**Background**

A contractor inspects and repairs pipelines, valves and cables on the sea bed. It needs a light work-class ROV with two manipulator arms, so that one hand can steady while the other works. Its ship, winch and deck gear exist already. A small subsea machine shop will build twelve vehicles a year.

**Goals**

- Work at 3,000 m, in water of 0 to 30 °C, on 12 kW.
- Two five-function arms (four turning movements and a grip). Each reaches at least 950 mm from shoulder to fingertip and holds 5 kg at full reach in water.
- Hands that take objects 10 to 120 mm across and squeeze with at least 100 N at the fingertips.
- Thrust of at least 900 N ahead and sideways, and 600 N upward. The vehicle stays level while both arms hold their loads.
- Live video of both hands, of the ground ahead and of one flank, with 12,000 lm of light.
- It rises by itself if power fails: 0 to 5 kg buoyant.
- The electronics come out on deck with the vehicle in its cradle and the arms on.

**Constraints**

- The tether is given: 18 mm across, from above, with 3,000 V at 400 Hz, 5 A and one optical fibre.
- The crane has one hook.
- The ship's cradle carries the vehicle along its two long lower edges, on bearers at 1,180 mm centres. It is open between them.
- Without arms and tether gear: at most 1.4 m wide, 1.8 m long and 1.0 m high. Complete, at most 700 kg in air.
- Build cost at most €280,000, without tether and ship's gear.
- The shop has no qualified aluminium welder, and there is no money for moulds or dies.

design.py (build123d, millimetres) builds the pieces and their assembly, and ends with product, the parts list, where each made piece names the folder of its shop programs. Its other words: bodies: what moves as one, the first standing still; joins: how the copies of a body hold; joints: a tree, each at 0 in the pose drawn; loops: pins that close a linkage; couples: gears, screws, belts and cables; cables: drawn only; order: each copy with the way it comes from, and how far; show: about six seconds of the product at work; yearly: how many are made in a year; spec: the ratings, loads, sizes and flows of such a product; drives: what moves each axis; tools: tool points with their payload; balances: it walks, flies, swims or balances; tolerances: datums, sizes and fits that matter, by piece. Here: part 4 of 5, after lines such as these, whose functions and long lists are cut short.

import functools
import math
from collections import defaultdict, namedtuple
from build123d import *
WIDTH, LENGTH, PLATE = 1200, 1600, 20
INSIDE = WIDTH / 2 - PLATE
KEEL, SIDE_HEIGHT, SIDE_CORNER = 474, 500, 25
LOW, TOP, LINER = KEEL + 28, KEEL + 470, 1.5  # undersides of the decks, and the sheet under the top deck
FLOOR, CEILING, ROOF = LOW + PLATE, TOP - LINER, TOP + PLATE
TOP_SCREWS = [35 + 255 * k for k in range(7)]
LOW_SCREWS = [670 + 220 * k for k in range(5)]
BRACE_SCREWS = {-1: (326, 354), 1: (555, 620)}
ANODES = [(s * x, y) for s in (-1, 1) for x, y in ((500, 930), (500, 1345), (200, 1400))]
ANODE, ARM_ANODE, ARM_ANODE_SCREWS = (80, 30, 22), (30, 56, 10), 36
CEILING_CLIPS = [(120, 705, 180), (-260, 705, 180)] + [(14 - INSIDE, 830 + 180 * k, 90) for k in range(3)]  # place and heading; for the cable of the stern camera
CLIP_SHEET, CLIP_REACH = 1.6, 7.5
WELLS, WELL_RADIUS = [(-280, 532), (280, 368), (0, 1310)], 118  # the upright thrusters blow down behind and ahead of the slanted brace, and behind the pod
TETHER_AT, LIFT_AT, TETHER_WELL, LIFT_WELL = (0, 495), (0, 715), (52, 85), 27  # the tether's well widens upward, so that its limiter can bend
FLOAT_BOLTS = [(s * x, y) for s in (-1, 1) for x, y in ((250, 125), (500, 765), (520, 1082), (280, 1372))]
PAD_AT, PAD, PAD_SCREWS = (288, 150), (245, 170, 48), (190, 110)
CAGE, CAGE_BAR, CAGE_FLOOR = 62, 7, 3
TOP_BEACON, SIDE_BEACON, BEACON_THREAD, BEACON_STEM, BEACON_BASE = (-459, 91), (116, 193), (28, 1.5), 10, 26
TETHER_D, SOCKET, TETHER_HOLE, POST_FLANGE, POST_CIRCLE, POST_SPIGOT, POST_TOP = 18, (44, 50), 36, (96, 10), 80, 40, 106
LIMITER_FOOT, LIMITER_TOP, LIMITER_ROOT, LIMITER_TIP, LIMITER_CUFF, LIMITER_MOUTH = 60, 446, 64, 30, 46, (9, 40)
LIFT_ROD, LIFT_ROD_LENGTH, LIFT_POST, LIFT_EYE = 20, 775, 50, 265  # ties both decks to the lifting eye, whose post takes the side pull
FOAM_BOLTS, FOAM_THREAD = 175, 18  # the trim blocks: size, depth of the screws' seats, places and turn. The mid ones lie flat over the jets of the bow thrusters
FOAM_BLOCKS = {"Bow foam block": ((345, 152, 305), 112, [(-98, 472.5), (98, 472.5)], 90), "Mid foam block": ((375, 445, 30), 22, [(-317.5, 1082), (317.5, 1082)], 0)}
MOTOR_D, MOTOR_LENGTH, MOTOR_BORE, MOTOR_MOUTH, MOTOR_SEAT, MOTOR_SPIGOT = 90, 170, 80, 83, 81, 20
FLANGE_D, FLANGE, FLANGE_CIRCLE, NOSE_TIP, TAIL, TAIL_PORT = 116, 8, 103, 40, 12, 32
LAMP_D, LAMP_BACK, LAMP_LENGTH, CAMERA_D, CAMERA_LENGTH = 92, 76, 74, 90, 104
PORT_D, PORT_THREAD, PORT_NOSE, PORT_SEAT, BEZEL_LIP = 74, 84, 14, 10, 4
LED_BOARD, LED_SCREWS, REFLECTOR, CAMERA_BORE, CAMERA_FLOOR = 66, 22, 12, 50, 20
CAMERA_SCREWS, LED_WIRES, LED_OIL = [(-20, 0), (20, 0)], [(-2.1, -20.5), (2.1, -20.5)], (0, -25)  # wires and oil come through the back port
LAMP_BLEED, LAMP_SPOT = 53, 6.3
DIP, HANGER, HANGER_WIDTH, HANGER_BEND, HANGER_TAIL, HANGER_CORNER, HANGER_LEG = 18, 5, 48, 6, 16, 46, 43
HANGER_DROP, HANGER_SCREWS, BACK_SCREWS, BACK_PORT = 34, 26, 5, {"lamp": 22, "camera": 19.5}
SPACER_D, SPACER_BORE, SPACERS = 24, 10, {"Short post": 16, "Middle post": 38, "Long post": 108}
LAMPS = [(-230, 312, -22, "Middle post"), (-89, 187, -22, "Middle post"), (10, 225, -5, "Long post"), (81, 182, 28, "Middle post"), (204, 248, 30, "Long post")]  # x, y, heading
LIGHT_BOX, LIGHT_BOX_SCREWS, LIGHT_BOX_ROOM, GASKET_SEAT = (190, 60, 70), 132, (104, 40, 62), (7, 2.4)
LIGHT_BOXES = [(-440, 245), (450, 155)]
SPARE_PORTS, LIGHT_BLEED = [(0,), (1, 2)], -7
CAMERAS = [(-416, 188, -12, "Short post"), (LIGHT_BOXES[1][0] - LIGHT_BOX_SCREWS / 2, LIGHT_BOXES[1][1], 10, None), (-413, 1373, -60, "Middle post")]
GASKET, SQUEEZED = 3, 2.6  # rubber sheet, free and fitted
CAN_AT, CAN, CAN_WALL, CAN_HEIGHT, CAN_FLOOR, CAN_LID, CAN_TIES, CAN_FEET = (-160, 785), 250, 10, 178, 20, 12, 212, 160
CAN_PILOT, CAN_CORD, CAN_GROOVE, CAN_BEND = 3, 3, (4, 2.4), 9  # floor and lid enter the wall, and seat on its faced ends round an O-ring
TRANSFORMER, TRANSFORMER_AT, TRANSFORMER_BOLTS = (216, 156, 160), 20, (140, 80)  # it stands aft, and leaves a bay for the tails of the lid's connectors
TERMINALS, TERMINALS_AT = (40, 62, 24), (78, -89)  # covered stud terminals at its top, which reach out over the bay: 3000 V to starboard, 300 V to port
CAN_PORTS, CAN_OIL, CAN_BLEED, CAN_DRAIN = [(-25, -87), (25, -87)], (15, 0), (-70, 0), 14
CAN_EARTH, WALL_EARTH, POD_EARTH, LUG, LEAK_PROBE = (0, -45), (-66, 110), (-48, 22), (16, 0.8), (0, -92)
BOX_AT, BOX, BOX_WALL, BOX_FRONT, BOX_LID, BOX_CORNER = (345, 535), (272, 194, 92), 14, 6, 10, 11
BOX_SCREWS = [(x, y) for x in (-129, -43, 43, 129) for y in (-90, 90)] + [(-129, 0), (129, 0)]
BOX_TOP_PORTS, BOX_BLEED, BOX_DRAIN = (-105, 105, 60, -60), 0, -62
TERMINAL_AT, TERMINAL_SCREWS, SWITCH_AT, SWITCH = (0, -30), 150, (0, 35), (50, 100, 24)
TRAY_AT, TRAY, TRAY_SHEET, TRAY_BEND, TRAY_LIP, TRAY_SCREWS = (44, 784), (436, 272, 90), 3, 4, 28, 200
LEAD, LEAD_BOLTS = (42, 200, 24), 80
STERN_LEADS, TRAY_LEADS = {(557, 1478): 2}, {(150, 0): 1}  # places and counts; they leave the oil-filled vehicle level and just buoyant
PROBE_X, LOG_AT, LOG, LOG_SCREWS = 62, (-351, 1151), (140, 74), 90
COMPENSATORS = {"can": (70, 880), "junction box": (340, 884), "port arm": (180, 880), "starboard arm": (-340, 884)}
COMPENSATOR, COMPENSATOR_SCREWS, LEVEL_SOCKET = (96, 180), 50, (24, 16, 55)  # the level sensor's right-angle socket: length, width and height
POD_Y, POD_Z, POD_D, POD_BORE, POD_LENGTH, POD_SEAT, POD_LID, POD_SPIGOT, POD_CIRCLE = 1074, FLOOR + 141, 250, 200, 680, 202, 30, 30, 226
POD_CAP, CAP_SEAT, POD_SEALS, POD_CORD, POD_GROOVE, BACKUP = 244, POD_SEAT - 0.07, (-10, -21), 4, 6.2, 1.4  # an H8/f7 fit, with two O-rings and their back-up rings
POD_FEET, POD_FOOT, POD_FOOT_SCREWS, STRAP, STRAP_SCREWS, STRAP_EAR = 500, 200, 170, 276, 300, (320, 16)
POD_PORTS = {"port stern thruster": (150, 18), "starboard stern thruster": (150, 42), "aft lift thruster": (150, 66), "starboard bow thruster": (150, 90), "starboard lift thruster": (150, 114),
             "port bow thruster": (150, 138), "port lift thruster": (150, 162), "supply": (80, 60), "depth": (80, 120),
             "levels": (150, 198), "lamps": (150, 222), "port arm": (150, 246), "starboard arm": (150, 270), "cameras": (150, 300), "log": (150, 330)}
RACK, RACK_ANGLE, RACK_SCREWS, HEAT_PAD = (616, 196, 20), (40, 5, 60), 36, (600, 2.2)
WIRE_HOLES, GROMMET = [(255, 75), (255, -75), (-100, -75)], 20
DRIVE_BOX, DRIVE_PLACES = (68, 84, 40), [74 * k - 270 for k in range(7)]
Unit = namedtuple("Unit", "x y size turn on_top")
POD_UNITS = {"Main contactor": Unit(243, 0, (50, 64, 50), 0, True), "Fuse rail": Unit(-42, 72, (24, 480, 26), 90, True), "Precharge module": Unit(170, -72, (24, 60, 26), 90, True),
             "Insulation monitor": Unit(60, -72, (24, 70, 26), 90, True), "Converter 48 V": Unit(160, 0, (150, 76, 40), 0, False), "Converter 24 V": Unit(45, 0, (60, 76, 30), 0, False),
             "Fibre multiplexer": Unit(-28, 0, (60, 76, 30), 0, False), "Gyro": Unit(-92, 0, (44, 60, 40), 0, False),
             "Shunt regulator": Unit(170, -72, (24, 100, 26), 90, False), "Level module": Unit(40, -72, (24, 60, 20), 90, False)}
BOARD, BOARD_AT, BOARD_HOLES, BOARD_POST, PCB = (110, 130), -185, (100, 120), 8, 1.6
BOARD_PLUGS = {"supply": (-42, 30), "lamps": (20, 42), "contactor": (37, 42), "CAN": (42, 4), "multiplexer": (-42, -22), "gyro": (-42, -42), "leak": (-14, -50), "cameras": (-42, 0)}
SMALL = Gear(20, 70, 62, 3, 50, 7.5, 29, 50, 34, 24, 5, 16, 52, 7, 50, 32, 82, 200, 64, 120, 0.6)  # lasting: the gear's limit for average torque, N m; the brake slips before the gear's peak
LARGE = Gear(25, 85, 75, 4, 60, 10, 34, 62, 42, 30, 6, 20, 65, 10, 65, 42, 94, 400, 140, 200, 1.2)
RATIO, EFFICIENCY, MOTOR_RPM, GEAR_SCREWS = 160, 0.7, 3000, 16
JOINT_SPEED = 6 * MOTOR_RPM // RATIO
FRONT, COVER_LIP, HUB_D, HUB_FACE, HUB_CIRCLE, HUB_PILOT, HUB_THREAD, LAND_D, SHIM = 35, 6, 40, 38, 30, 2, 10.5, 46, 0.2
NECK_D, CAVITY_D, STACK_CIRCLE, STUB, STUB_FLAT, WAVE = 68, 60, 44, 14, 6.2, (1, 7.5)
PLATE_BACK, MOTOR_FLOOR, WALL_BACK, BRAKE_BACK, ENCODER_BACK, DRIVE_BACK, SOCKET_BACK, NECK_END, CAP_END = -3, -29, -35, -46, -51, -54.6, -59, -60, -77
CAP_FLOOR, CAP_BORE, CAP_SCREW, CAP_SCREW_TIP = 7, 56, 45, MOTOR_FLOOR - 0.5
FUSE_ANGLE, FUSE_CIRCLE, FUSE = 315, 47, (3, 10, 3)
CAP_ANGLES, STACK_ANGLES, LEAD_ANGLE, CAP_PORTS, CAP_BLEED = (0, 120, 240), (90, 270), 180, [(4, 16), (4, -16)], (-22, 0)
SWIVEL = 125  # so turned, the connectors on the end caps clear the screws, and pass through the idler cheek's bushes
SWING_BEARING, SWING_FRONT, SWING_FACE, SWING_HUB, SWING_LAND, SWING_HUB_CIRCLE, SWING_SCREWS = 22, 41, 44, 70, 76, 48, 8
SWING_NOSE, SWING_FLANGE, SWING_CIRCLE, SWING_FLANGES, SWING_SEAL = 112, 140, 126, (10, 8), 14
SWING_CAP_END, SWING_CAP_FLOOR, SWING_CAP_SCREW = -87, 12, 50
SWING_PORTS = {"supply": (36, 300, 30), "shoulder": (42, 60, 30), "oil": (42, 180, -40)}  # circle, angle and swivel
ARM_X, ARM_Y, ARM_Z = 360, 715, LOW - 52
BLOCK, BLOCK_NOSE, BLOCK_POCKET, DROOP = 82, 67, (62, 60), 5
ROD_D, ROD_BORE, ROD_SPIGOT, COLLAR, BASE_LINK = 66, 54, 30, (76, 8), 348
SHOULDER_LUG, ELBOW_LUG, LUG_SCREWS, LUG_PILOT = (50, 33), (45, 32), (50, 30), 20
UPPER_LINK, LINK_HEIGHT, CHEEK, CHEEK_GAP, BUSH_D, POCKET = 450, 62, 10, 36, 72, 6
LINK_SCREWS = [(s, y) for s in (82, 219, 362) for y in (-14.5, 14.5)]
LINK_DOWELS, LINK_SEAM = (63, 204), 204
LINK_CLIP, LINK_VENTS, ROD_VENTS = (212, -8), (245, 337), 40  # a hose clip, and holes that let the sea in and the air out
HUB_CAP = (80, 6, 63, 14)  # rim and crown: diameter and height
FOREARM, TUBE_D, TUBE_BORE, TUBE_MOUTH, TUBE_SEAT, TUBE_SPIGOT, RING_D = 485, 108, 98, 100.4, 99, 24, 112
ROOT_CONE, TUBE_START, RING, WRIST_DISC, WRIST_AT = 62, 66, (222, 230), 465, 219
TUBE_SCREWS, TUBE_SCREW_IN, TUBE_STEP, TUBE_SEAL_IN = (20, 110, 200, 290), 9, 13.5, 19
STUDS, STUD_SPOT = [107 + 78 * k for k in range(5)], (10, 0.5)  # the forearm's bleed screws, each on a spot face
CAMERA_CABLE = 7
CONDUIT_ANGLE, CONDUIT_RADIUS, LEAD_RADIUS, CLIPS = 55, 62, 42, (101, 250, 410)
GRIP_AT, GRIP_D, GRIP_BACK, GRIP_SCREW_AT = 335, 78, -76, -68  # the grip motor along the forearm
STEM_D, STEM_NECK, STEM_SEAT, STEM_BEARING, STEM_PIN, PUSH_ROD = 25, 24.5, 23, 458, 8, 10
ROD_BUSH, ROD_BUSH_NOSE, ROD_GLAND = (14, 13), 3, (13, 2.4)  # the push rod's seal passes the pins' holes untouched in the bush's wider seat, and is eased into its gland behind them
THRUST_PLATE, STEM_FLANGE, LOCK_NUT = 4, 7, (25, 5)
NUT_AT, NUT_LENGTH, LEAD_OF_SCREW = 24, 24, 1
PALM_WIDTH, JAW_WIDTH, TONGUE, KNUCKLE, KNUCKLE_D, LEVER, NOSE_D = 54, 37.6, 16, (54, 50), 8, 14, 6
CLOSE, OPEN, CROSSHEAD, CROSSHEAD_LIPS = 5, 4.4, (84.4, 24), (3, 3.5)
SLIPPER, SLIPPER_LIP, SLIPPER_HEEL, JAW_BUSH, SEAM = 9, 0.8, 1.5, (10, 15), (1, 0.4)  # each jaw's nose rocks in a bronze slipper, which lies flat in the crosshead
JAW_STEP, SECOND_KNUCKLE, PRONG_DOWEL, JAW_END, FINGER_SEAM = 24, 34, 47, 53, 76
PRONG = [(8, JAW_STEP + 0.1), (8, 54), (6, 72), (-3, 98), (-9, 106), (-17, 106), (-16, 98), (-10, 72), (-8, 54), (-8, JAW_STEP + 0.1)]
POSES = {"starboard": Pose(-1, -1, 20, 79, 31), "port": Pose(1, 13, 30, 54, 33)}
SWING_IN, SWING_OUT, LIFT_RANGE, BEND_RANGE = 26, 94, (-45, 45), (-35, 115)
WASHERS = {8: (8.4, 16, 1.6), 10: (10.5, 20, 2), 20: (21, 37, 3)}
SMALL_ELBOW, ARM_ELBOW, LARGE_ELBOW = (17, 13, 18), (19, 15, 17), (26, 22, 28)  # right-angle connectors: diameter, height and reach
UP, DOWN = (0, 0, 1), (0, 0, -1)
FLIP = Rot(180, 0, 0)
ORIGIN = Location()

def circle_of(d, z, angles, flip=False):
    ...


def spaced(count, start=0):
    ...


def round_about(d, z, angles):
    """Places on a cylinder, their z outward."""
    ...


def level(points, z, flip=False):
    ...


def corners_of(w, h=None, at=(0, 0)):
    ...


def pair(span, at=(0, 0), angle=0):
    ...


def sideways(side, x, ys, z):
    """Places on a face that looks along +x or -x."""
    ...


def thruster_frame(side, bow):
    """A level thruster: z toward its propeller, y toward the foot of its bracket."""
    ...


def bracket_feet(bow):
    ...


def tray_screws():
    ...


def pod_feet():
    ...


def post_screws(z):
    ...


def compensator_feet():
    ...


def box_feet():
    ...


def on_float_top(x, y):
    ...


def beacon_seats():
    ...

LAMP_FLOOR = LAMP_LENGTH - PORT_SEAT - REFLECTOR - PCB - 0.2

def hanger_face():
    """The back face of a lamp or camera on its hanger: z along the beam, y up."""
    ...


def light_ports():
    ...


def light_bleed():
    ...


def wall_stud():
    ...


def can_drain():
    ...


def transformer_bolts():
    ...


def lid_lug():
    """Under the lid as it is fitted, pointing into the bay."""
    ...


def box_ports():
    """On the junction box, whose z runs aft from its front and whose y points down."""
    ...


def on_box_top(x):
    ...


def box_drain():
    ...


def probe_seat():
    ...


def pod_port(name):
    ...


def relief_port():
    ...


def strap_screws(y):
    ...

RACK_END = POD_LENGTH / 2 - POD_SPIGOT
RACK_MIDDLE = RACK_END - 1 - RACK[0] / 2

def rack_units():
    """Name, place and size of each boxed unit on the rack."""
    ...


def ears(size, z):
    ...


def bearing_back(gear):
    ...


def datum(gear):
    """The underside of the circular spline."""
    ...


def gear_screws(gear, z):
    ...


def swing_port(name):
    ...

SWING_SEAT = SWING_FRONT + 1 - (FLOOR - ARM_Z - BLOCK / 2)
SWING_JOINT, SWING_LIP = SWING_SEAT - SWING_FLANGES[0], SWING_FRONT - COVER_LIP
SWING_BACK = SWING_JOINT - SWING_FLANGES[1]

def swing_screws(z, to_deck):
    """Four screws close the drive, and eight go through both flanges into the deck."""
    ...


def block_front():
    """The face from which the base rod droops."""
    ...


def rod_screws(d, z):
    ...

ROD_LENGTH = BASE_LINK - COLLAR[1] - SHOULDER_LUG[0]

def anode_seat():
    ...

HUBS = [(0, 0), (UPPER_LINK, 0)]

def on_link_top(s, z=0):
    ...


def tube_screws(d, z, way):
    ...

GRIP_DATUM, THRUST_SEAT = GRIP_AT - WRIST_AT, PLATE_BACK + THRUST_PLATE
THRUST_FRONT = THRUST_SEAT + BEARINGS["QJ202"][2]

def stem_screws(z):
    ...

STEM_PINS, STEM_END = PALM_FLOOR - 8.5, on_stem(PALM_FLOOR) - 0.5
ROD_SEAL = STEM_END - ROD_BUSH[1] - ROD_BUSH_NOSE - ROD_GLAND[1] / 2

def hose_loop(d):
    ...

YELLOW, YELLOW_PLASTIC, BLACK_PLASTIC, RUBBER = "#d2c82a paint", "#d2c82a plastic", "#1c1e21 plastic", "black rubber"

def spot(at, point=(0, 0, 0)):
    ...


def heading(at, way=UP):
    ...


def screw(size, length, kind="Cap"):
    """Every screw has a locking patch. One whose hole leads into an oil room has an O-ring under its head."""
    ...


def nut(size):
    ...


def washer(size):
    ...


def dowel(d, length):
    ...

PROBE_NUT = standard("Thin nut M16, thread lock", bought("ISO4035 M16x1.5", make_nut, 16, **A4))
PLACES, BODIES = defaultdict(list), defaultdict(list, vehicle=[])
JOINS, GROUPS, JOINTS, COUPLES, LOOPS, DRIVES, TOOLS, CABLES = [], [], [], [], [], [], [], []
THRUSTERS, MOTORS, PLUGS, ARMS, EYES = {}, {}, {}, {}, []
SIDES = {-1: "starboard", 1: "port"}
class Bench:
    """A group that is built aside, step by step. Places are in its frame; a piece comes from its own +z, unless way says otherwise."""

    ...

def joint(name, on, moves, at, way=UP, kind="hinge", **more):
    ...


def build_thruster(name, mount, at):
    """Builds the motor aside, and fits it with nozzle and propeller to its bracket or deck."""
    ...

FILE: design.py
def build_level_thrusters(deck, bow):
    for side, word in SIDES.items():
        name = f"{word} {'bow' if bow else 'stern'} thruster"
        mount = Bench(name, thruster_frame(side, bow))
        mount.put("Thruster bracket", Pos(0, 0, -PLATE))
        build_thruster(name, mount, ORIGIN)
        deck.take(mount, (0, -1, 0), 60)
    deck.screws(level(bracket_feet(bow), ROOF if bow else LOW, not bow), 8, 40, "Countersunk" if bow else "Cap")


def build_eye(deck, kind, x, y, turn, post):
    """A lamp or a camera on its hanger."""
    drop = SPACERS[post] if post else LIGHT_BOX[2]
    foot = Pos(x, y, CEILING - drop) * Rot(0, 0, turn - 90)
    eye = Bench(f"{kind} {len(EYES) + 1}", foot * hanger_face())
    length = LAMP_LENGTH if kind == "lamp" else CAMERA_LENGTH
    eye.put("Lamp body" if kind == "lamp" else "Camera housing")
    if kind == "lamp":
        eye.put("LED board", Pos(0, 0, LAMP_FLOOR))
        eye.screws(level(pair(LED_SCREWS), LAMP_FLOOR + PCB), 3, 8)
        eye.put("Reflector", Pos(0, 0, LAMP_FLOOR + PCB))
        eye.bleed(round_about(LAMP_D - 2 * LAMP_SPOT, LAMP_BLEED, [90]))
    else:
        eye.put("Camera module", Pos(0, 0, CAMERA_FLOOR), travel=90)
        eye.screws(level(CAMERA_SCREWS, CAMERA_FLOOR + 3), 3, 10)
        eye.put("Dome gasket", Pos(0, 0, length - PORT_SEAT))
    eye.seal(PORT_D, 2, length - 4.5)
    eye.put("Lamp window" if kind == "lamp" else "Camera dome", Pos(0, 0, length - PORT_SEAT))
    eye.put("Lamp bezel", Pos(0, 0, length), travel=50)
    socket = Pos(0, -BACK_PORT[kind]) * FLIP * Rot(0, 0, 180 * (x < 50))
    eye.put("Elbow connector" if kind == "lamp" else "Camera connector", socket, travel=10)
    eye.step([eye.place("Hanger", hanger_face().inverse())], ORIGIN, DOWN, 5)
    eye.screws(level(pair(HANGER_SCREWS, (0, BACK_SCREWS)), -HANGER, True), 5, 14)
    if post:
        deck.put(post, foot, DOWN, 5)
    deck.take(eye, heading(hanger_face().inverse(), DOWN), 10)
    deck.screws([foot * Pos(0, 0, -HANGER) * FLIP], 8, 5 * round((drop + 20) / 5))
    EYES.append((kind, eye.frame, eye.frame * socket))


def light_box_frame(at):
    return Pos(*at, CEILING)


def ceiling_clips():
    return [Pos(x, y, CEILING) * Rot(0, 0, turn) * FLIP for x, y, turn in CEILING_CLIPS]


def build_top():
    deck = Bench("top deck")
    deck.put("Top deck", Pos(0, 0, TOP))
    deck.put("Deck liner", Pos(0, 0, CEILING), DOWN)
    build_level_thrusters(deck, True)
    for name, at, turn in zip(("starboard", "port", "aft"), WELLS, (90, 0, 0)):
        build_thruster(f"{name} lift thruster", deck, Pos(*at, ROOF) * Rot(0, 0, turn))
    deck.put("Lift post", Pos(*LIFT_AT, ROOF))
    deck.take(build_float(), UP, 330)
    deck.screws(level(FLOAT_BOLTS, CEILING, True), 10, 50)
    end = Bench("tether end", Pos(*TETHER_AT, ROOF))
    end.put("Bend limiter", travel=50, glue=end.put("Tether post"))
    deck.put("Tether socket", end.frame, travel=300)
    deck.take(end, UP, 270)
    deck.screws(post_screws(ROOF + POST_FLANGE[1]), 8, 25)
    eye = Bench("lifting eye", Pos(*LIFT_AT, ROOF + LIFT_EYE))
    eye.put("Lift rod", Pos(0, 0, 20))
    eye.put("Lifting eye")
    deck.take(eye, UP, LIFT_ROD_LENGTH)
    deck.put(washer(LIFT_ROD), Pos(*LIFT_AT, CEILING) * FLIP, travel=480)
    deck.put(nut(LIFT_ROD), Pos(*LIFT_AT, CEILING - WASHERS[LIFT_ROD][2]) * FLIP, travel=480)
    deck.screwed_on("Cable clip", ceiling_clips(), CLIP_SHEET, 12)
    for name, (size, seat, places, turn) in FOAM_BLOCKS.items():
        deck.each(name, [at * Rot(0, 0, turn) for at in level(places, CEILING)], DOWN, 20)
        seats = level([p for at in places for p in pair(FOAM_BOLTS, at, turn)], CEILING - seat, True)
        deck.each(washer(8), seats, travel=size[2] - seat + 5)
        deck.each(screw(8, seat + FOAM_THREAD), [p * Pos(0, 0, WASHERS[8][2]) for p in seats], travel=size[2] + 25)
    for word, at, spare in zip(SIDES.values(), LIGHT_BOXES, SPARE_PORTS):
        box = Bench(f"{word} light box", light_box_frame(at))
        box.put("Light box")
        for k, port in enumerate(light_ports()):
            box.put("Blanking plug" if k in spare else "Small connector", port, travel=10)
        box.bleed([light_bleed()])
        box.put("Light box gasket", Pos(0, 0, -GASKET_SEAT[1]))
        deck.take(box, DOWN, 20)
        deck.screws(level([p for p in pair(LIGHT_BOX_SCREWS, at) if p not in [c[:2] for c in CAMERAS]], CEILING - LIGHT_BOX[2], True), 8, 90)
    for kind, rows in (("lamp", LAMPS), ("camera", CAMERAS)):
        for row in rows:
            build_eye(deck, kind, *row)
    return deck


def build_float():
    hull = Bench("float", Pos(0, 0, ROOF))
    hull.put("Float")
    hull.put("Top pad", on_float_top(*PAD_AT))
    hull.screws([on_float_top(*PAD_AT) * p for p in level(corners_of(*PAD_SCREWS), PAD[2] - 15)], 8, 60)
    for seat in beacon_seats():
        hull.put("Beacon cage", seat)
        hull.put("Beacon base", seat * Pos(0, 0, CAGE_FLOOR), travel=65)
        hull.screws([seat * Pos(0, 0, CAGE_FLOOR + 7)], 8, 35)
        hull.put("Beacon", seat * Pos(0, 0, CAGE_FLOOR + BEACON_BASE), travel=50)
    return hull


CAN_FRAME, CAN_TOP = Pos(*CAN_AT, FLOOR), CAN_FLOOR + CAN_HEIGHT
BOX_FRAME = Pos(*BOX_AT, FLOOR + BOX[1] / 2) * Rot(-90, 0, 0)
POD_FRAME = Location(Plane((0, POD_Y, POD_Z), x_dir=(0, 1, 0), z_dir=(1, 0, 0)))
POD_ENDS = {side: POD_FRAME * Rot(0, 90 - 90 * side, 0) * Pos(0, 0, POD_LENGTH / 2) for side in SIDES}
RACK_FRAME, TRAY_FRAME = Pos(0, POD_Y, POD_Z - RACK[2] / 2), Pos(*TRAY_AT, LOW - TRAY[2])
RACK_SEAT = POD_ENDS[-1].inverse() * RACK_FRAME * Pos(-RACK_END, 0, 0) * Rot(-90, 0, 0)  # the rack is screwed to one cap's angle, and lies on the other's
BOARD_SEAT = Pos(BOARD_AT, 0, -BOARD_POST) * Rot(0, 180, 0)


def build_can():
    lid = Bench("can lid", CAN_FRAME * Pos(0, 0, CAN_TOP))
    lid.put("Can lid", FLIP)
    lid.stretch_on("Can seal", CAN_GROOVE[1] / 2)
    for piece, at in zip(("Tether connector", "Supply connector", "Elbow connector"), level(CAN_PORTS + [CAN_OIL], CAN_LID)):
        lid.put(piece, at, travel=15)
    lid.bleed(level([CAN_BLEED], CAN_LID))
    lid.screwed_on("Earth lug", [lid_lug()], LUG[1], 6)
    wall, inside = Bench("can wall", CAN_FRAME * Pos(0, 0, CAN_FLOOR)), wall_stud() * Pos(0, 0, -CAN_WALL) * FLIP
    wall.put("Can wall")
    wall.put("Drain coupling", can_drain(), travel=10)
    wall.screws([wall_stud()], 5, 20, "Sealing")
    wall.put("Earth lug", inside, travel=15)
    wall.put(nut(5), inside * Pos(0, 0, LUG[1]), travel=15)
    can, pilot = Bench("transformer can", CAN_FRAME), CAN_FLOOR + CAN_PILOT
    can.put("Can floor", Pos(0, 0, CAN_FLOOR))
    can.stretch_on("Can seal", CAN_FLOOR - CAN_GROOVE[1] / 2)
    can.put("Transformer", Pos(0, TRANSFORMER_AT, pilot))
    can.screws(level(transformer_bolts(), pilot + TRANSFORMER[2] - 20), 8, 150)
    can.take(wall, UP, 170)
    can.take(lid, UP, 40)
    can.screws(level(corners_of(CAN_TIES), CAN_TOP + CAN_LID), 8, 200, "Sealing")
    return can


def build_junction_box():
    lid = Bench("junction box lid", BOX_FRAME * Pos(0, 0, BOX[2] + SQUEEZED))
    lid.put("Box lid")
    lid.put("Terminal block", Pos(TERMINAL_AT) * FLIP)
    lid.put("Ethernet switch", Pos(SWITCH_AT) * FLIP * Rot(0, 0, 90))
    lid.screws(level(pair(TERMINAL_SCREWS, TERMINAL_AT), -4, True) + level(pair(SWITCH[1] + 14, SWITCH_AT), -2.5, True), 3, 8)
    box = Bench("junction box", BOX_FRAME)
    box.put("Junction box")
    box.each("Small connector", box_ports(), travel=10)
    box.put("Drain coupling", box_drain(), travel=10)
    box.bleed([on_box_top(BOX_BLEED)])
    box.put("Box gasket", Pos(0, 0, BOX[2]))
    box.take(lid, UP, 40)
    box.screws(level(BOX_SCREWS, BOX[2] + SQUEEZED + BOX_LID), 5, 20)
    return box


def build_pod_cap(side):
    cap = Bench(f"{SIDES[side]} pod cap", POD_ENDS[side])
    disc = cap.put("Pod cap" if side > 0 else "Blind cap")
    for z in POD_SEALS:
        cap.stretch_on("Back-up ring", z - POD_GROOVE / 2)
        cap.seal(195, POD_CORD, z + BACKUP / 2)
    if side > 0:
        for name in POD_PORTS:
            cap.put({"supply": "Supply connector", "depth": "Depth sensor"}.get(name, "Large connector"), pod_port(name), travel=15)
        cap.put("Leak probe", Pos(*LEAK_PROBE, -POD_SPIGOT) * FLIP, glue=disc)
        cap.screwed_on("Earth lug", level([POD_EARTH], -POD_SPIGOT, True), LUG[1], 6)
    else:
        cap.put("Relief valve", relief_port(), travel=15)
    cap.put("Rack angle", RACK_SEAT, (1, 0, 0))
    cap.screws([RACK_SEAT * Pos(RACK_ANGLE[1], 24, z) * Rot(0, 90, 0) for z, _ in pair(RACK_SCREWS)], 6, 16)
    return cap


def build_pod():
    rack = Bench("rack", RACK_FRAME)
    rack.each("Heat pad", [Pos(RACK_MIDDLE, 0) * Rot(0, 0, turn) * Pos(0, RACK[1] / 2) for turn in (0, 180)], (0, 1, 0), 10, glue=rack.put("Rack"))
    rack.each("Grommet", level(WIRE_HOLES, 0), travel=25)
    for name, at, size in rack_units():
        rack.put(name, at)
        rack.screws([at * p for p in ears(size, 2.5)], 4, 10)
    holes = corners_of(*BOARD_HOLES, (BOARD_AT, 0))
    rack.each("Board post", level(holes, 0, True))
    rack.put("Control board", BOARD_SEAT)
    rack.screws(level(holes, -BOARD_POST - PCB, True), 3, 16)
    near = build_pod_cap(1)
    near.take(rack, (-1, 0, 0), 60)
    near.screws([RACK_SEAT * Pos(24, RACK_ANGLE[1], z) * Rot(-90, 0, 0) for z, _ in pair(RACK_SCREWS)], 6, 16)
    pod = Bench("pod", POD_FRAME)
    tube = pod.put("Pod tube")
    for z, _ in pair(POD_FEET, (-PLATE / 2, 0)):
        liner = pod.stretch_on("Saddle liner", z)
        pod.put("Pod foot", Pos(0, 0, z), (0, -1, 0), 130)
        JOINS.extend([[liner, tube, "glue"], [pod.put("Pod strap", Pos(0, 0, z), (0, 1, 0), 130), liner, "clamp"]])
        pod.screws([Pos(0, 0, z) * p for p in strap_screws(STRAP_EAR[1])], 8, 30)
    for cap, travel in ((near, POD_LENGTH), (build_pod_cap(-1), 80)):
        pod.take(cap, UP, travel)
        pod.screws([POD_FRAME.inverse() * cap.frame * p for p in circle_of(POD_CIRCLE, POD_LID, spaced(6))], 8, 45)
    return pod


def fit_weights(bench, stacks, under, over, kind):
    for at, count in stacks.items():
        bolts, top = pair(LEAD_BOLTS, at, 90), over + count * LEAD[2]
        for k in range(count):
            bench.put("Trim weight", Pos(*at, over + k * LEAD[2]), travel=100)
        bench.screws(level(bolts, under, True), 8, 10 * math.ceil((top - under + 11) / 10), kind)
        bench.each(washer(8), level(bolts, top))
        bench.each(nut(8), level(bolts, top + WASHERS[8][2]))


def build_tray():
    tray = Bench("ballast tray", TRAY_FRAME)
    tray.put("Ballast tray")
    tray.unit([("Probe camera", None), ("Probe dome", None)], probe_seat(), UP, 20)
    tray.put(PROBE_NUT, probe_seat() * Pos(0, 0, -TRAY_SHEET) * FLIP, travel=15)
    fit_weights(tray, TRAY_LEADS, 0, TRAY_SHEET, "Button")
    return tray


def fit_motor_back(bench, size, z, shaft, spins, fuse=None):
    """Brake, encoder and servo drive behind the wall of a housing. The brake's hub is bonded on the flat of the shaft. A fuse lies ahead of the drive's outlet."""
    at = Pos(0, 0, z)
    JOINS.append([bench.unit([(f"{size} brake", None), (f"{size} brake disc", spins)], at, DOWN, 45)[1], shaft, "glue"])
    bench.put("Encoder ring", at, DOWN, 35, spins, glue=shaft)
    bench.put("Encoder", at, DOWN, 35)
    board = bench.put("Servo drive", at, DOWN, 30)
    if fuse:
        bench.put(fuse, circle_of(FUSE_CIRCLE, z + DRIVE_BACK, [FUSE_ANGLE], True)[0], travel=15, solder=board)
    bench.screws(circle_of(STACK_CIRCLE, z + DRIVE_BACK, STACK_ANGLES, True), 3, 25)


def torques(gear):
    """The most that a drive is rated: the lesser of what the motor gives through the gear and the gear's limit for average torque."""
    from_motor = gear.watts / (MOTOR_RPM * math.pi / 30) * RATIO * EFFICIENCY
    return {"rated": min(round(from_motor), gear.lasting), "peak": gear.peak}


def fit_output(front, size, kind, gear, turn, output):
    """Cover, output bearing and hub of shoulder, elbow and wrist."""
    lip = FRONT - COVER_LIP
    front.put(f"{size} front cover")
    front.seal(gear.outer - 3, 1.5, 26)
    front.seal(LAND_D, 2, lip + 3.3)
    if gear is LARGE:
        front.put("Shoulder peel shim", Pos(0, 0, lip), DOWN, 15)
    inner = front.bearing("RB4010" if gear is LARGE else "61808", bearing_back(gear), DOWN, 15, front.body, output)[1]
    front.put("Seal sleeve", travel=15, body=output, glue=front.put(f"{kind} hub", Rot(0, 0, turn), DOWN, 25, output, press=inner))
    front.put(f"{size} gear spacer", way=DOWN)


def fit_swing_output(front, turn, output):
    front.put("Swing cover")
    front.seal(SWING_LAND, 2, SWING_LIP + 3.3)
    front.put("Swing peel shim", Pos(0, 0, SWING_LIP), DOWN, 40)
    inner = front.bearing("RB7013", SWING_BEARING, DOWN, 40, front.body, output)[1]
    front.put("Swing sleeve", travel=15, body=output, glue=front.put("Swing hub", Rot(0, 0, turn), DOWN, 45, output, press=inner))


def build_drive(name, housing, gear, frame, turn, body, output, ratio, fuse=None, **limits):
    """A strain wave joint drive: its housing belongs to body, and its hub, which stands at turn, to output."""
    size, swings = "Small" if gear is SMALL else "Large", housing == "Swing housing"
    z, spins, kind = datum(gear), f"{name} rotor", "Wrist" if housing == "Wrist housing" else size  # the wrist has a hub and a brake of its own
    at = Pos(0, 0, z)
    rotor = Bench(spins, frame * at, spins)
    shaft = rotor.put("Rotor shaft")
    magnets = rotor.put(f"{size} rotor", glue=shaft)
    for height, way in ((-6, UP), (MOTOR_FLOOR - 5, DOWN)):
        JOINS.append([rotor.bearing("6802", height, way, 25, body, spins)[1], shaft, "press"])
    front = Bench(f"{name} output", frame, body)
    if swings:
        fit_swing_output(front, turn, output)
    else:
        fit_output(front, size, kind, gear, turn, output)
    front.put(f"{size} friction shim", Pos(0, 0, z + gear.cup) * Rot(0, 0, 30 + turn), DOWN, body=output)
    cup = front.put(f"{size} flexspline", at * Rot(0, 0, turn), DOWN, body=output)
    front.screws(circle_of(gear.boss_circle, z + gear.cup - 3, spaced(6, 30 + turn), True), gear.boss_screw, 12, "Gear", output)
    drive = Bench(f"{name} drive", frame, body)
    case = drive.put(housing)
    stator = drive.put(f"{size} stator", at, travel=85, glue=case)
    drive.take(rotor, UP, 105)
    drive.put(f"{size} bearing plate", at, travel=60)
    wave = drive.put(f"{size} wave generator", at, travel=55, body=spins, glue=shaft)
    drive.put(f"{size} circular spline", at, travel=55)
    if swings:
        drive.screws(gear_screws(gear, z + gear.spline), gear.screw, 20, "Gear")
        drive.seal(96, 2, SWING_SEAL)
        drive.take(front, UP, 55)
        drive.screws(swing_screws(SWING_BACK, False), 6, 16)
    else:
        drive.take(front, UP, 55)
        drive.screws(gear_screws(gear, FRONT - gear.screw - 0.3), gear.screw, gear.screw_length, "Cover")
    fit_motor_back(drive, kind, z, shaft, spins, fuse)
    joint(spins, body, spins, frame)
    COUPLES.append({"follows": spins, "drive": name, "ratio": ratio, "between": [wave, cup], "unit": True})
    DRIVES.append({"joint": name, "by": [stator, magnets], **torques(gear), **limits, "speed": JOINT_SPEED, "brake": True})
    MOTORS[name] = (body, frame * at)
    return drive


def close_drive(drive, gear, piece, connectors, bleed, length):
    """The connectors go into the cap on the bench. Their tails are plugged to the servo drive with the cap held off, and coil up as it is turned to its screws and shut."""
    cap = Bench(f"{drive.name} cap", drive.frame * Pos(0, 0, datum(gear)), drive.body)
    cap.put(piece)
    cap.seal(57, 1.5, NECK_END + 2)
    for connector, at in connectors:
        cap.put(connector, at, travel=15)
    cap.bleed([bleed])
    drive.take(cap, DOWN, 10)
    drive.screws(circle_of(STACK_CIRCLE, datum(gear) + CAP_SCREW_TIP - length, CAP_ANGLES, True), 3, length, "Sealing")
    PLUGS[drive.name] = [at for _, at in connectors]


def close_barrel(drive, gear, swivels):
    connectors = [("Arm connector", p * Rot(0, 0, angle)) for p, angle in zip(level(CAP_PORTS, CAP_END, True), swivels)]
    close_drive(drive, gear, "End cap", connectors, Pos(*CAP_BLEED, CAP_END) * FLIP, CAP_SCREW)


def fit_knuckle_pin(bench, face):
    bench.put("Knuckle pin", face, travel=60)
    bench.screws([face * Pos(0, 0, -PALM_WIDTH) * FLIP], 5, 8, "Button")


def build_hand(word, hand):
    """Palm, crosshead and jaws; hand is the frame of the forearm, rolled with the wrist."""
    body, slides = f"{word} hand", f"{word} push rod"
    palm = Bench(f"{word} gripper", hand * Pos(0, 0, FOREARM) * Rot(90, 0, 0), body)
    block = palm.put("Palm")
    palm.put("Crosshead", Pos(0, KNUCKLE[1]), (1, 0, 0), 110, slides)
    for side, turn in (("outer", 0), ("inner", 180)):
        at, moves, slipper = Rot(0, turn, 0) * Pos(*KNUCKLE), f"{word} {side} jaw", f"{word} {side} slipper"
        jaw = Bench(moves, palm.frame * at, moves)
        root, face = jaw.put("Jaw"), Pos(0, SECOND_KNUCKLE) * Rot(0, turn, 0) * Pos(0, 0, PALM_WIDTH / 2)
        jaw.each("Jaw bush", [end * Pos(0, 0, JAW_WIDTH / 2 - JAW_BUSH[1]) for end in (ORIGIN, FLIP)], travel=20, press=root)
        jaw.put("Slipper", Pos(-LEVER, 0), body=slipper)
        fingers = [jaw.put("Finger", Pos(0, 0, z), way) for z, way in ((TONGUE / 2, UP), (-PALM_WIDTH / 2, DOWN))]
        fit_knuckle_pin(jaw, face)
        pin = jaw.put(dowel(5, 50), Pos(0, PRONG_DOWEL, -25), travel=60)
        JOINS.extend([pin, other, "press"] for other in (root, *fingers))
        palm.take(jaw, (1, 0, 0), 40)
        fit_knuckle_pin(palm, Pos(at.position.X, KNUCKLE[1], PALM_WIDTH / 2))
        joint(moves, body, moves, jaw.frame, range=[-JAW_SWING[0], JAW_SWING[1]])
        joint(slipper, slides, slipper, jaw.frame * Pos(-LEVER, 0), (1, 0, 0), "slide", range=[0, round(LEVER - math.sqrt(LEVER ** 2 - CLOSE ** 2), 1) + 0.1])
        LOOPS.append({"between": [slipper, moves], "at": spot(jaw.frame, (-LEVER, 0, 0)), "axis": heading(jaw.frame)})
    TOOLS.append({"on": block, "at": spot(palm.frame, (0, KNUCKLE[1] + PRONG[4][1] - 12, 0)), "payload_kg": 5})
    return palm, block


JAW_SWING = [math.degrees(math.asin(stroke / LEVER)) + 0.2 for stroke in (OPEN, CLOSE)]


def build_grip_drive(word, hand):
    body, slides, spins, frame = f"{word} hand", f"{word} push rod", f"{word} grip spindle", hand * Pos(0, 0, GRIP_AT)
    rotor = Bench(spins, frame, spins)
    spindle = rotor.put("Grip spindle")
    magnets = rotor.put("Small rotor", way=DOWN, glue=spindle, travel=45)
    JOINS.append([rotor.bearing("6802", MOTOR_FLOOR - 5, DOWN, 25, body, spins)[1], spindle, "press"])
    drive = Bench(f"{word} grip drive", frame, body)
    stator = drive.put("Small stator", glue=drive.put("Grip housing"))
    drive.take(rotor, UP, 60)
    drive.put("Thrust plate", travel=70)
    JOINS.append([drive.bearing("QJ202", THRUST_SEAT, UP, 65, body, spins)[1], spindle, "press"])
    drive.put("Bearing nut", Pos(0, 0, THRUST_FRONT), travel=55, body=spins)
    runner = drive.put("Grip nut", Pos(0, 0, NUT_AT), travel=45, body=slides)
    drive.put("Push rod", Pos(0, 0, NUT_AT + NUT_LENGTH), travel=20, body=slides)
    stem = drive.put("Stem", travel=210)
    drive.screws(stem_screws(THRUST_SEAT + STEM_FLANGE), 4, 20)
    drive.seal(PUSH_ROD, 1.8, ROD_SEAL)
    drive.put("Rod bush", Pos(0, 0, STEM_END), press=stem)
    fit_motor_back(drive, "Small", 0, spindle, spins)
    joint(f"{word} grip", body, slides, frame, kind="slide", range=[-CLOSE, OPEN])
    joint(spins, body, spins, frame)
    COUPLES.append({"follows": spins, "drive": f"{word} grip", "ratio": -360 / LEAD_OF_SCREW, "between": [spindle, runner], "unit": True})
    DRIVES.append({"joint": f"{word} grip", "by": [stator, magnets], "rated": 2000, "peak": 3000, "speed": 20, "brake": True})
    MOTORS[f"{word} grip"] = (body, frame)
    return drive


def build_wrist(word, frame, roll):
    """The wrist drive, with the slip ring behind it and the grip drive on its hub."""
    turns, z = f"{word} hand", datum(SMALL)
    wrist = build_drive(f"{word} wrist", "Wrist housing", SMALL, frame * Pos(0, 0, WRIST_AT), roll, f"{word} forearm", turns, -RATIO, rated=31, peak=70)  # its current is limited to what the stem's pins bear
    plate = wrist.put("Slip ring plate", Pos(0, 0, z), DOWN)
    wrist.screws(circle_of(STACK_CIRCLE, z + NECK_END - 5, CAP_ANGLES, True), 3, 35)
    wrist.put("Hub shim", Pos(0, 0, HUB_FACE) * Rot(0, 0, roll), body=turns)
    foot = wrist.put("Grip foot", Rot(0, 0, roll), body=turns)
    wrist.screws(circle_of(HUB_CIRCLE, HUB_FACE - HUB_PILOT + CHEEK, spaced(6, roll)), 6, 16, "Hub", turns)
    brushes, stem = wrist.unit([("Slip ring", None), ("Slip ring stem", turns)], Pos(0, 0, z), DOWN, 140)
    JOINS.extend([[brushes, plate, "glue"], [stem, foot, "glue"]])
    wrist.take(build_grip_drive(word, frame * Rot(0, 0, roll)), UP, 20)
    wrist.screws(round_about(GRIP_D, GRIP_DATUM + GRIP_SCREW_AT, spaced(6, 30 + roll)), 4, 16, "Countersunk", turns)
    for s, way in zip(RING, (-1, 1)):
        wrist.seal(95, 2, s - WRIST_AT + way * TUBE_SEAL_IN)
    return wrist


def build_forearm(word, elbow, pose):
    body, turns, frame = f"{word} forearm", f"{word} hand", elbow * Rot(0, 90, 0)
    cap = Bench(f"{word} wrist cap", frame, body)
    disc = cap.put("Wrist cap")
    cap.seal(95, 2, WRIST_DISC - TUBE_SEAL_IN)
    cap.seal(STEM_D, 2, FOREARM - 7)
    outer, inner = cap.bearing("6805", STEM_BEARING, DOWN, 30, body, turns)
    cap.put("Wrist connector", circle_of(2 * LEAD_RADIUS, FOREARM, [CONDUIT_ANGLE])[0], travel=10)
    # The elbow has the gear's catalogue rating. That holds the payload at full stretch in water; in air it is up to a fifth short, and the peak must serve.
    drive = build_drive(f"{word} elbow", "Elbow barrel", SMALL, elbow, pose.bend, body, f"{word} upper link", RATIO, "Forearm fuse", rated=52)
    close_barrel(drive, SMALL, (-SWIVEL, 0))
    drive.put("Arm anode", anode_seat())
    drive.screws([anode_seat() * p for p in level(pair(ARM_ANODE_SCREWS, angle=90), ARM_ANODE[2] - 4)], 4, 12)
    root = Bench(f"{word} forearm root", frame, body)
    root.take(drive)
    root.put("Forearm root")
    root.screws(level(corners_of(*LUG_SCREWS[::-1]), ELBOW_LUG[0] + 10), 6, 20, "Sealing")
    root.seal(95, 2, TUBE_START + TUBE_SEAL_IN)
    forearm = Bench(body, frame, body)
    forearm.take(build_wrist(word, frame, pose.roll))
    JOINS.extend([[outer, disc, "press"], [inner, f"Stem-{len(PLACES['Stem'])}", "press"]])
    tubes = [forearm.put("Rear tube", way=DOWN, travel=100), forearm.put("Front tube", travel=290)]
    forearm.take(cap, UP, 90)
    forearm.take(root, DOWN, 30)
    for z, way in ((TUBE_START, 1), (RING[0], -1), (RING[1], 1), (WRIST_DISC, -1)):
        forearm.screws(tube_screws(TUBE_D, z, way), 5, 12, "Countersunk")
    forearm.screws([p for s in STUDS for p in round_about(TUBE_D - 2 * STUD_SPOT[1], s, [180])], 5, 6, "Bleed")
    for s in CLIPS:
        forearm.put("Conduit clip", Rot(0, 0, CONDUIT_ANGLE) * Pos(0, 0, s), (1, 0, 0), 10, glue=tubes[s > RING[0]])
    gripper, palm = build_hand(word, frame * Rot(0, 0, pose.roll))
    forearm.take(gripper, (0, 1, 0), 30)
    seats = [frame.inverse() * gripper.frame * Pos(0, STEM_PINS) * side * Pos(0, 0, ROD_BUSH[0] / 2 + 0.1) for side in (ORIGIN, FLIP)]
    forearm.each("Pull dowel", seats, travel=25, body=turns, press=palm)
    joint(f"{word} wrist", body, turns, frame * Pos(0, 0, FOREARM), range=[-180, 180])
    return forearm


def build_base_link(word, block, shoulder, pose):
    body = f"{word} base link"
    drive = build_drive(f"{word} shoulder", "Shoulder barrel", LARGE, shoulder * Rot(0, 0, 180), DROOP + pose.lift, body, f"{word} upper link", -RATIO)
    close_barrel(drive, LARGE, (0, SWIVEL))
    base, rod = Bench(body, block, body), block_front() * Pos(0, 0, COLLAR[1])
    base.put("Swing block")
    base.put("Base rod", rod)
    base.take(drive, (-1, 0, 0), 40)
    base.screws([rod * p for z in (ROD_SPIGOT / 2, ROD_LENGTH - ROD_SPIGOT / 2) for p in rod_screws(ROD_D, z)], 6, 16, "Countersunk")
    return base

def build_arm(word, pose):
    block = Pos(pose.side * ARM_X, ARM_Y, ARM_Z) * Rot(0, 0, pose.swing - 90)
    shoulder = block * Pos(BLOCK_NOSE, 0, 0) * Rot(90, 0, 0) * Rot(0, 0, -DROOP) * Pos(BASE_LINK, 0, 0)
    link = shoulder * Rot(0, 0, DROOP + pose.lift)
    elbow = link * Pos(UPPER_LINK, 0, 0) * Rot(0, 0, -pose.bend)
    body, outside, sunk = f"{word} upper link", CHEEK_GAP + CHEEK, CHEEK_GAP + CHEEK - POCKET
    inner, outer = (SWING_IN, SWING_OUT)[::pose.side]  # where a raised arm would meet the frame, the controller holds it off
    joint(f"{word} swing", "vehicle", f"{word} base link", block, range=[-inner - pose.swing, outer - pose.swing])
    joint(f"{word} shoulder", f"{word} base link", body, link, range=[end - pose.lift for end in LIFT_RANGE])
    joint(f"{word} elbow", body, f"{word} forearm", elbow, DOWN, range=[end - pose.bend for end in BEND_RANGE])
    core, idler, arm = (Bench(f"{word} {name}", link, body) for name in ("link core", "idler cheek", "arm"))
    middle = core.put("Link core")
    core.each(dowel(6, 16), [side * Pos(s, 0, CHEEK_GAP - 13) for side in (ORIGIN, FLIP) for s in LINK_DOWELS], travel=20, press=middle)
    core.screwed_on("Hose clip", [on_link_top(*LINK_CLIP)], CLIP_SHEET, 10)
    idler.each("Bush", level(HUBS, -CHEEK_GAP), UP, 15, press=idler.put("Idler cheek", Pos(0, 0, -CHEEK_GAP)))
    arm.put("Drive cheek", Pos(0, 0, CHEEK_GAP))
    arm.take(core, DOWN, 10)
    arm.screws(level(LINK_SCREWS, sunk), 5, 16)
    arm.each("Hub shim", level(HUBS, HUB_FACE), DOWN)
    arm.take(build_base_link(word, block, shoulder, pose), (0, 1, 0), 90)
    arm.take(build_forearm(word, elbow, pose), (1, 0, 0), 110)
    arm.screws([Pos(*at) * p for at in HUBS for p in circle_of(HUB_CIRCLE, outside, spaced(6))], 6, 16, "Hub")
    arm.take(idler, DOWN, 80)
    arm.screws(level(LINK_SCREWS, -sunk, True), 5, 16)
    arm.each("Hub cap", level(HUBS, outside))
    arm.screws(level(HUBS, outside + HUB_CAP[3]), 10, 30, "Button")
    arm.put("Swing hub shim", link.inverse() * block * Pos(0, 0, BLOCK / 2 - HUB_PILOT - SHIM), body=f"{word} base link")
    ARMS[word] = (block, link, elbow * Rot(0, 90, 0))
    return arm


def build_swing_drive(deck, word, pose):
    frame = Pos(pose.side * ARM_X, ARM_Y, FLOOR + SWING_SEAT) * FLIP
    drive = build_drive(f"{word} swing", "Swing housing", LARGE, frame, 90 - pose.swing, "vehicle", f"{word} base link", -RATIO, "Arm fuse")
    connectors = list(zip(("Arm supply connector", "Arm connector", "Elbow connector"), map(swing_port, SWING_PORTS)))
    close_drive(drive, LARGE, "Swing cap", connectors, Pos(0, 0, SWING_CAP_END) * FLIP, SWING_CAP_SCREW)
    deck.take(drive, DOWN, 40)
    deck.screws([frame * p for p in swing_screws(SWING_BACK, True)], 6, 35)


def fit_side_plate(frame, side):
    frame.put(f"{SIDES[side].title()} side plate", Location(Plane((INSIDE if side > 0 else -WIDTH / 2, 0, KEEL), x_dir=(0, 1, 0), z_dir=(1, 0, 0))), (0, 0, side))
    side_screws(frame, side, LOW_SCREWS, LOW)


def side_screws(frame, side, row, underside, kind="Button"):
    frame.screws(sideways(side, WIDTH / 2, row, underside + PLATE / 2), 8, 40, kind)


def build_vehicle():
    frame = Bench("vehicle")
    frame.put("Lower deck", Pos(0, 0, LOW))
    frame.each("Anode", level(ANODES, FLOOR))
    frame.screws(level(ANODES, FLOOR + ANODE[2] - 9), 8, 30)
    fit_weights(frame, STERN_LEADS, LOW, FLOOR, "Cap")
    for word, pose in POSES.items():
        build_swing_drive(frame, word, pose)
    frame.take(build_can(), UP, 20)
    frame.each("Compensator", level(COMPENSATORS.values(), FLOOR))
    frame.screws(level(corners_of(CAN_FEET, at=CAN_AT) + compensator_feet(), LOW, True), 8, 30)
    frame.take(build_pod(), (0, 1, 0), 30)
    frame.screws(level(pod_feet(), LOW, True), 8, 40, "Countersunk")
    frame.put("Doppler log", Pos(*LOG_AT, LOW), DOWN)
    frame.screws(level(pair(LOG_SCREWS, LOG_AT), LOW - LOG[1] + 10, True), 8, 80)
    build_level_thrusters(frame, False)
    fit_side_plate(frame, -1)
    frame.put("Brace", Pos(0, 0, LOW))
    side_screws(frame, -1, BRACE_SCREWS[-1], LOW, "Countersunk")
    frame.take(build_junction_box(), (0, -1, 0), 20)
    frame.screws(level(box_feet(), LOW, True), 6, 35)
    frame.take(build_top(), UP, 500)
    side_screws(frame, -1, TOP_SCREWS, TOP)
    fit_side_plate(frame, 1)
    side_screws(frame, 1, TOP_SCREWS, TOP)
    side_screws(frame, 1, BRACE_SCREWS[1], LOW, "Countersunk")
    frame.put(washer(LIFT_ROD), Pos(*LIFT_AT, LOW) * FLIP)
    frame.put(nut(LIFT_ROD), Pos(*LIFT_AT, LOW - WASHERS[LIFT_ROD][2]) * FLIP)
    frame.take(build_tray(), DOWN, 40)
    frame.screws(level(tray_screws(), LOW - TRAY_SHEET, True), 6, 20)
    for word, pose in POSES.items():
        arm = build_arm(word, pose)
        frame.take(arm, heading(arm.frame.inverse(), DOWN), 10)
        frame.screws([ARMS[word][0] * p for p in circle_of(SWING_HUB_CIRCLE, BLOCK_POCKET[1] - BLOCK / 2, spaced(SWING_SCREWS), True)], 6, 30, "Hub", f"{word} base link")
    return frame.steps


STEPS = build_vehicle()


# ---------------------------------------------------------------- Cables
Lead = namedtuple("Lead", "body point way")  # an end looks out of its terminal; a point on the way looks along the cable
LARGE_TIP, SMALL_TIP, ALONG, BACK, AFT, FORE = (0, 0, 44), (0, 0, 30), (1, 0, 0), (-1, 0, 0), (0, 1, 0), (0, -1, 0)
YELLOW_CABLE, RED_CABLE, GREY_CABLE, ORANGE_CABLE, EARTH_WIRE, FIBRE = "#c9c22e plastic", "#8c1f24 plastic", "#9a9ea3 plastic", "#d9822b plastic", "#5aa02c plastic", "#2c6fb0 plastic"
POLES, PHASES = {1: RED_CABLE, -1: BLACK_PLASTIC}, {0: RED_CABLE, 120: BLACK_PLASTIC, 240: GREY_CABLE}


def lead(at, point=(0, 0, 0), way=UP, body="vehicle"):
    return Lead(body, spot(at, point), heading(at, Vector(way).normalized()))


def cable(d, finish, start, *rest, frame=Pos(0, 0, KEEL)):
    """From one terminal to another; a plain point between them is on the vehicle, in frame, and the cable runs smoothly through it. Its ties are left out"""
    stops = [start, *(p if isinstance(p, Lead) else Lead("vehicle", spot(frame, p), None) for p in rest)]
    through = []
    for k, stop in enumerate(stops):
        way = Vector(stop.way) if stop.way else sum(((Vector(b.point) - Vector(a.point)).normalized() for a, b in zip(stops[k - 1:k + 1], stops[k:k + 2])), Vector()).normalized()
        through.append([stop.body, stop.point, [round(v, 4) for v in (-way if stop is stops[-1] else way)]])
    CABLES.append({"d": d, "finish": finish, "through": through})


def wire(d, finish, *stops):
    """A lead in the pod, whose plain points are measured from the rack."""
    cable(d, finish, *stops, frame=RACK_FRAME)


def elbow_tip(at, size=SMALL_ELBOW, body="vehicle"):
    return lead(at, (size[2], 0, size[1] / 2 + 0.5), ALONG, body)


def pod_plug(name):
    return lead(POD_ENDS[1] * pod_port(name), LARGE_TIP)


def pod_pin(name, aft=0, up=0):
    """A contact of a connector, and the mouth of its bore inside the cap."""
    at = POD_ENDS[1] * Pos(aft, up) * pod_port(name)
    return lead(at, (0, 0, -12), DOWN), lead(at, (0, 0, 4 - POD_LID - POD_SPIGOT), DOWN)


def on_unit(name, face, x=0, y=0, z=0):
    """A terminal on a face of a unit in the pod, so far from that face's middle."""
    unit = POD_UNITS[name] if name in POD_UNITS else Unit(DRIVE_PLACES[name], 0, DRIVE_BOX, 0, True)
    size = (unit.size[1], unit.size[0], unit.size[2]) if unit.turn else unit.size
    middle = Vector(unit.x, unit.y, RACK[2] + size[2] / 2 if unit.on_top else -size[2] / 2)
    return lead(RACK_FRAME, middle + Vector(x, y, z) + Vector(*(a * b / 2 for a, b in zip(face, size))), face)


def board_plug(name, x=0):
    return lead(RACK_FRAME * BOARD_SEAT * Pos(BOARD_PLUGS[name]), (x, 0, PCB))


def through_rack(k, way, x=0, y=0):
    """Both ends of a grommet."""
    return [lead(RACK_FRAME * Pos(WIRE_HOLES[k]), (x, y, z), way) for z in (0, RACK[2])[::way[2]]]


def lug_tip(at):
    return lead(at, (LUG[0], 0, 2), ALONG)


def through_clip(at, d=CAMERA_CABLE, body="vehicle"):
    return lead(at, (0, *hose_loop(d)), ALONG, body)


def box_plug(k):
    return lead(BOX_FRAME * box_ports()[k], SMALL_TIP)


def drive_plug(name, k, size=ARM_ELBOW):
    body, frame = MOTORS[name]
    return elbow_tip(frame * PLUGS[f"{name} drive"][k], size, body)


def compensator_tip(name):
    return lead(Pos(*COMPENSATORS[name], FLOOR), (0, 0, COMPENSATOR[1] + 14))


def lay_supply():
    x, y = TETHER_AT
    socket = Pos(x, y, ROOF - 30)
    tether_in, power_out = (CAN_FRAME * p for p in level(CAN_PORTS, CAN_TOP + CAN_LID))
    cable(TETHER_D, YELLOW_CABLE, lead(socket), lead(ORIGIN, (x, y, ROOF + LIMITER_TOP)), (x + 32, y, 1250), lead(ORIGIN, (x + 62, y, KEEL + 1650), (-0.04, 0, -1)))  # the tether goes on to the ship
    cable(12, YELLOW_CABLE, lead(socket, way=DOWN), (0, 530, 405), (0, 640, 385), (-75, 695, 385), lead(tether_in, LARGE_TIP))
    cable(17, RED_CABLE, lead(power_out, LARGE_TIP), (-75, 745, 405), (130, 830, 420), (400, 905, 400), (530, 1010, 290), pod_plug("supply"))
    # The tails hang in the bay as deep loops, so that the lid lifts 150 clear while they are screwed to their terminals
    underside = CAN_FLOOR + CAN_PILOT + TRANSFORMER[2] - TERMINALS[2]
    for side, (x, y), d, cores in ((-1, CAN_PORTS[0], 4, zip((-4.5, 0, 4.5), PHASES.values())), (1, CAN_PORTS[1], 7, zip((-4, 4), POLES.values()))):
        for aft, finish in cores:
            far, bay = side * TERMINALS_AT[0], y + 2 * aft
            radius = abs(far - x) / 2
            cable(d, finish, lead(CAN_FRAME, (x, y + aft, CAN_TOP), DOWN), lead(CAN_FRAME, (x, bay, 40 + radius), DOWN), lead(CAN_FRAME, ((x + far) / 2, bay, 40), (side, 0, 0)),
                  lead(CAN_FRAME, (far, bay, 40 + radius), UP), lead(CAN_FRAME, (far, bay, underside), DOWN))
    lug, stud = CAN_FRAME * Pos(0, 0, CAN_TOP) * lid_lug(), CAN_FRAME * Pos(0, 0, CAN_FLOOR) * wall_stud() * Pos(0, 0, -CAN_WALL) * FLIP
    for port, side in ((tether_in, -1), (power_out, 1)):
        cable(2.5, EARTH_WIRE, lead(port, (-5 * side, -3, -CAN_LID), DOWN), lead(CAN_FRAME, (12 * side, -91, 183), (-side, 0.3, -0.3)), lug_tip(lug))
    cable(2.5, EARTH_WIRE, lug_tip(stud), (85, -66, 60), (30, -66, 50), (2, -72, 100), (0, -80, 178), lug_tip(lug), frame=CAN_FRAME)
    cable(2, FIBRE, lead(tether_in, (5, 3, -CAN_LID), DOWN), lead(CAN_FRAME, (-20, -78, 170), DOWN), lead(CAN_FRAME, (0, -70, 150), ALONG), lead(CAN_FRAME, (19, -78, 170), UP), lead(power_out, (-6, 3, -CAN_LID), DOWN))
    cable(14, RUBBER, pod_plug("port arm"), (480, 985, 130), drive_plug("port swing", 0, LARGE_ELBOW))
    cable(14, RUBBER, pod_plug("starboard arm"), (495, 960, 90), (295, 945, 75), (-180, 945, 65), (-395, 915, 100), drive_plug("starboard swing", 0, LARGE_ELBOW))
    cable(8, YELLOW_CABLE, pod_plug("lamps"), (465, 970, 155), (485, 710, 155), (500, 660, 115), (528, 606, 100), (548, 584, 150), box_plug(1))
    cable(8, RUBBER, pod_plug("cameras"), (485, 1110, 185), (510, 800, 170), (450, 620, 330), box_plug(5))
    cable(7, RUBBER, pod_plug("log"), (450, 1160, 125), (410, 1190, 90), (-70, 1150, 45), lead(Pos(*LOG_AT, LOW), (LOG[0] / 2, 0, -LOG[1] / 2), ALONG))


def lay_oil():
    cable(7, RUBBER, compensator_tip("can"), (45, 865, 280), elbow_tip(CAN_FRAME * Pos(*CAN_OIL, CAN_TOP + CAN_LID)))
    cable(8, YELLOW_CABLE, compensator_tip("junction box"), (415, 855, 285), (470, 760, 155), (490, 690, 70), (530, 610, 85), (552, 590, 170), box_plug(0))
    cable(7, RUBBER, compensator_tip("port arm"), (205, 850, 280), drive_plug("port swing", 2, SMALL_ELBOW))
    cable(7, RUBBER, compensator_tip("starboard arm"), (-430, 845, 275), drive_plug("starboard swing", 2, SMALL_ELBOW))
    # The level sensors' leads are moulded into one plug
    routes = {"junction box": [(420, 936, 112)], "port arm": [(250, 932, 108), (330, 950, 116), (425, 950, 120)], "can": [(160, 945, 118), (250, 928, 118), (320, 950, 122), (430, 954, 128)],
              "starboard arm": [(-250, 926, 106), (-40, 930, 112), (60, 948, 124), (170, 946, 126), (250, 922, 126), (325, 956, 130), (436, 960, 136)]}
    for (name, points), angle in zip(routes.items(), spaced(4)):
        socket = lead(Pos(*COMPENSATORS[name], FLOOR), (LEVEL_SOCKET[0] / 2, COMPENSATOR[0] / 2 + 3, LEVEL_SOCKET[2]), ALONG)
        cable(4, RUBBER, socket, *points, lead(POD_ENDS[1] * pod_port("levels") * Rot(0, 0, angle) * Pos(3.5, 0), LARGE_TIP))


def lay_thrusters():
    # The way of each hose, the number of its drive, and the way of the lead to that drive
    routes = {"port stern thruster": ([(540, 1170, 190)], 6, [(218, 40, 93)]),
              "port lift thruster": ([(470, 940, 215), (505, 700, 200), (490, 560, 300), (400, 410, 215)], 5, [(290, -69, 36), (127, -27, 91)]),
              "starboard stern thruster": ([(465, 1195, 295), (-55, 1225, 305), (-370, 1110, 315)], 4, [(281, 54, 62), (52, 23, 92)]),
              "port bow thruster": ([(465, 965, 300), (175, 970, 320)], 3, [(213, -44, 71), (81, -31, 100)]),
              "aft lift thruster": ([(460, 1185, 305), (260, 1265, 300), (110, 1300, 215)], 2, [(164, 32, 80), (16, 29, 96)]),
              "starboard lift thruster": ([(465, 980, 250), (195, 865, 255), (-105, 770, 300), (-220, 690, 305), (-265, 615, 235)], 1, [(137, -32, 84), (-33, -30, 96)]),
              "starboard bow thruster": ([(455, 970, 295), (120, 875, 300)], 0, [(143, 3, 89), (37, 6, 94), (-109, 11, 104)])}
    for name, (hose, drive, inside) in routes.items():
        tail = THRUSTERS[name] * Pos(TAIL_PORT, 0, -MOTOR_LENGTH - TAIL) * FLIP
        cable(9, RUBBER, pod_plug(name), *hose, lead(tail, SMALL_TIP))
        wire(6, RUBBER, *pod_pin(name), *inside, on_unit(drive, UP, y=math.copysign(20, inside[-1][1])))
        for angle, finish in PHASES.items():
            core = tail * Rot(0, 0, angle) * Pos(2, 0)
            cable(2.5, finish, lead(core, (0, 0, -7), DOWN), lead(core, (0, 0, -TAIL - 25)))
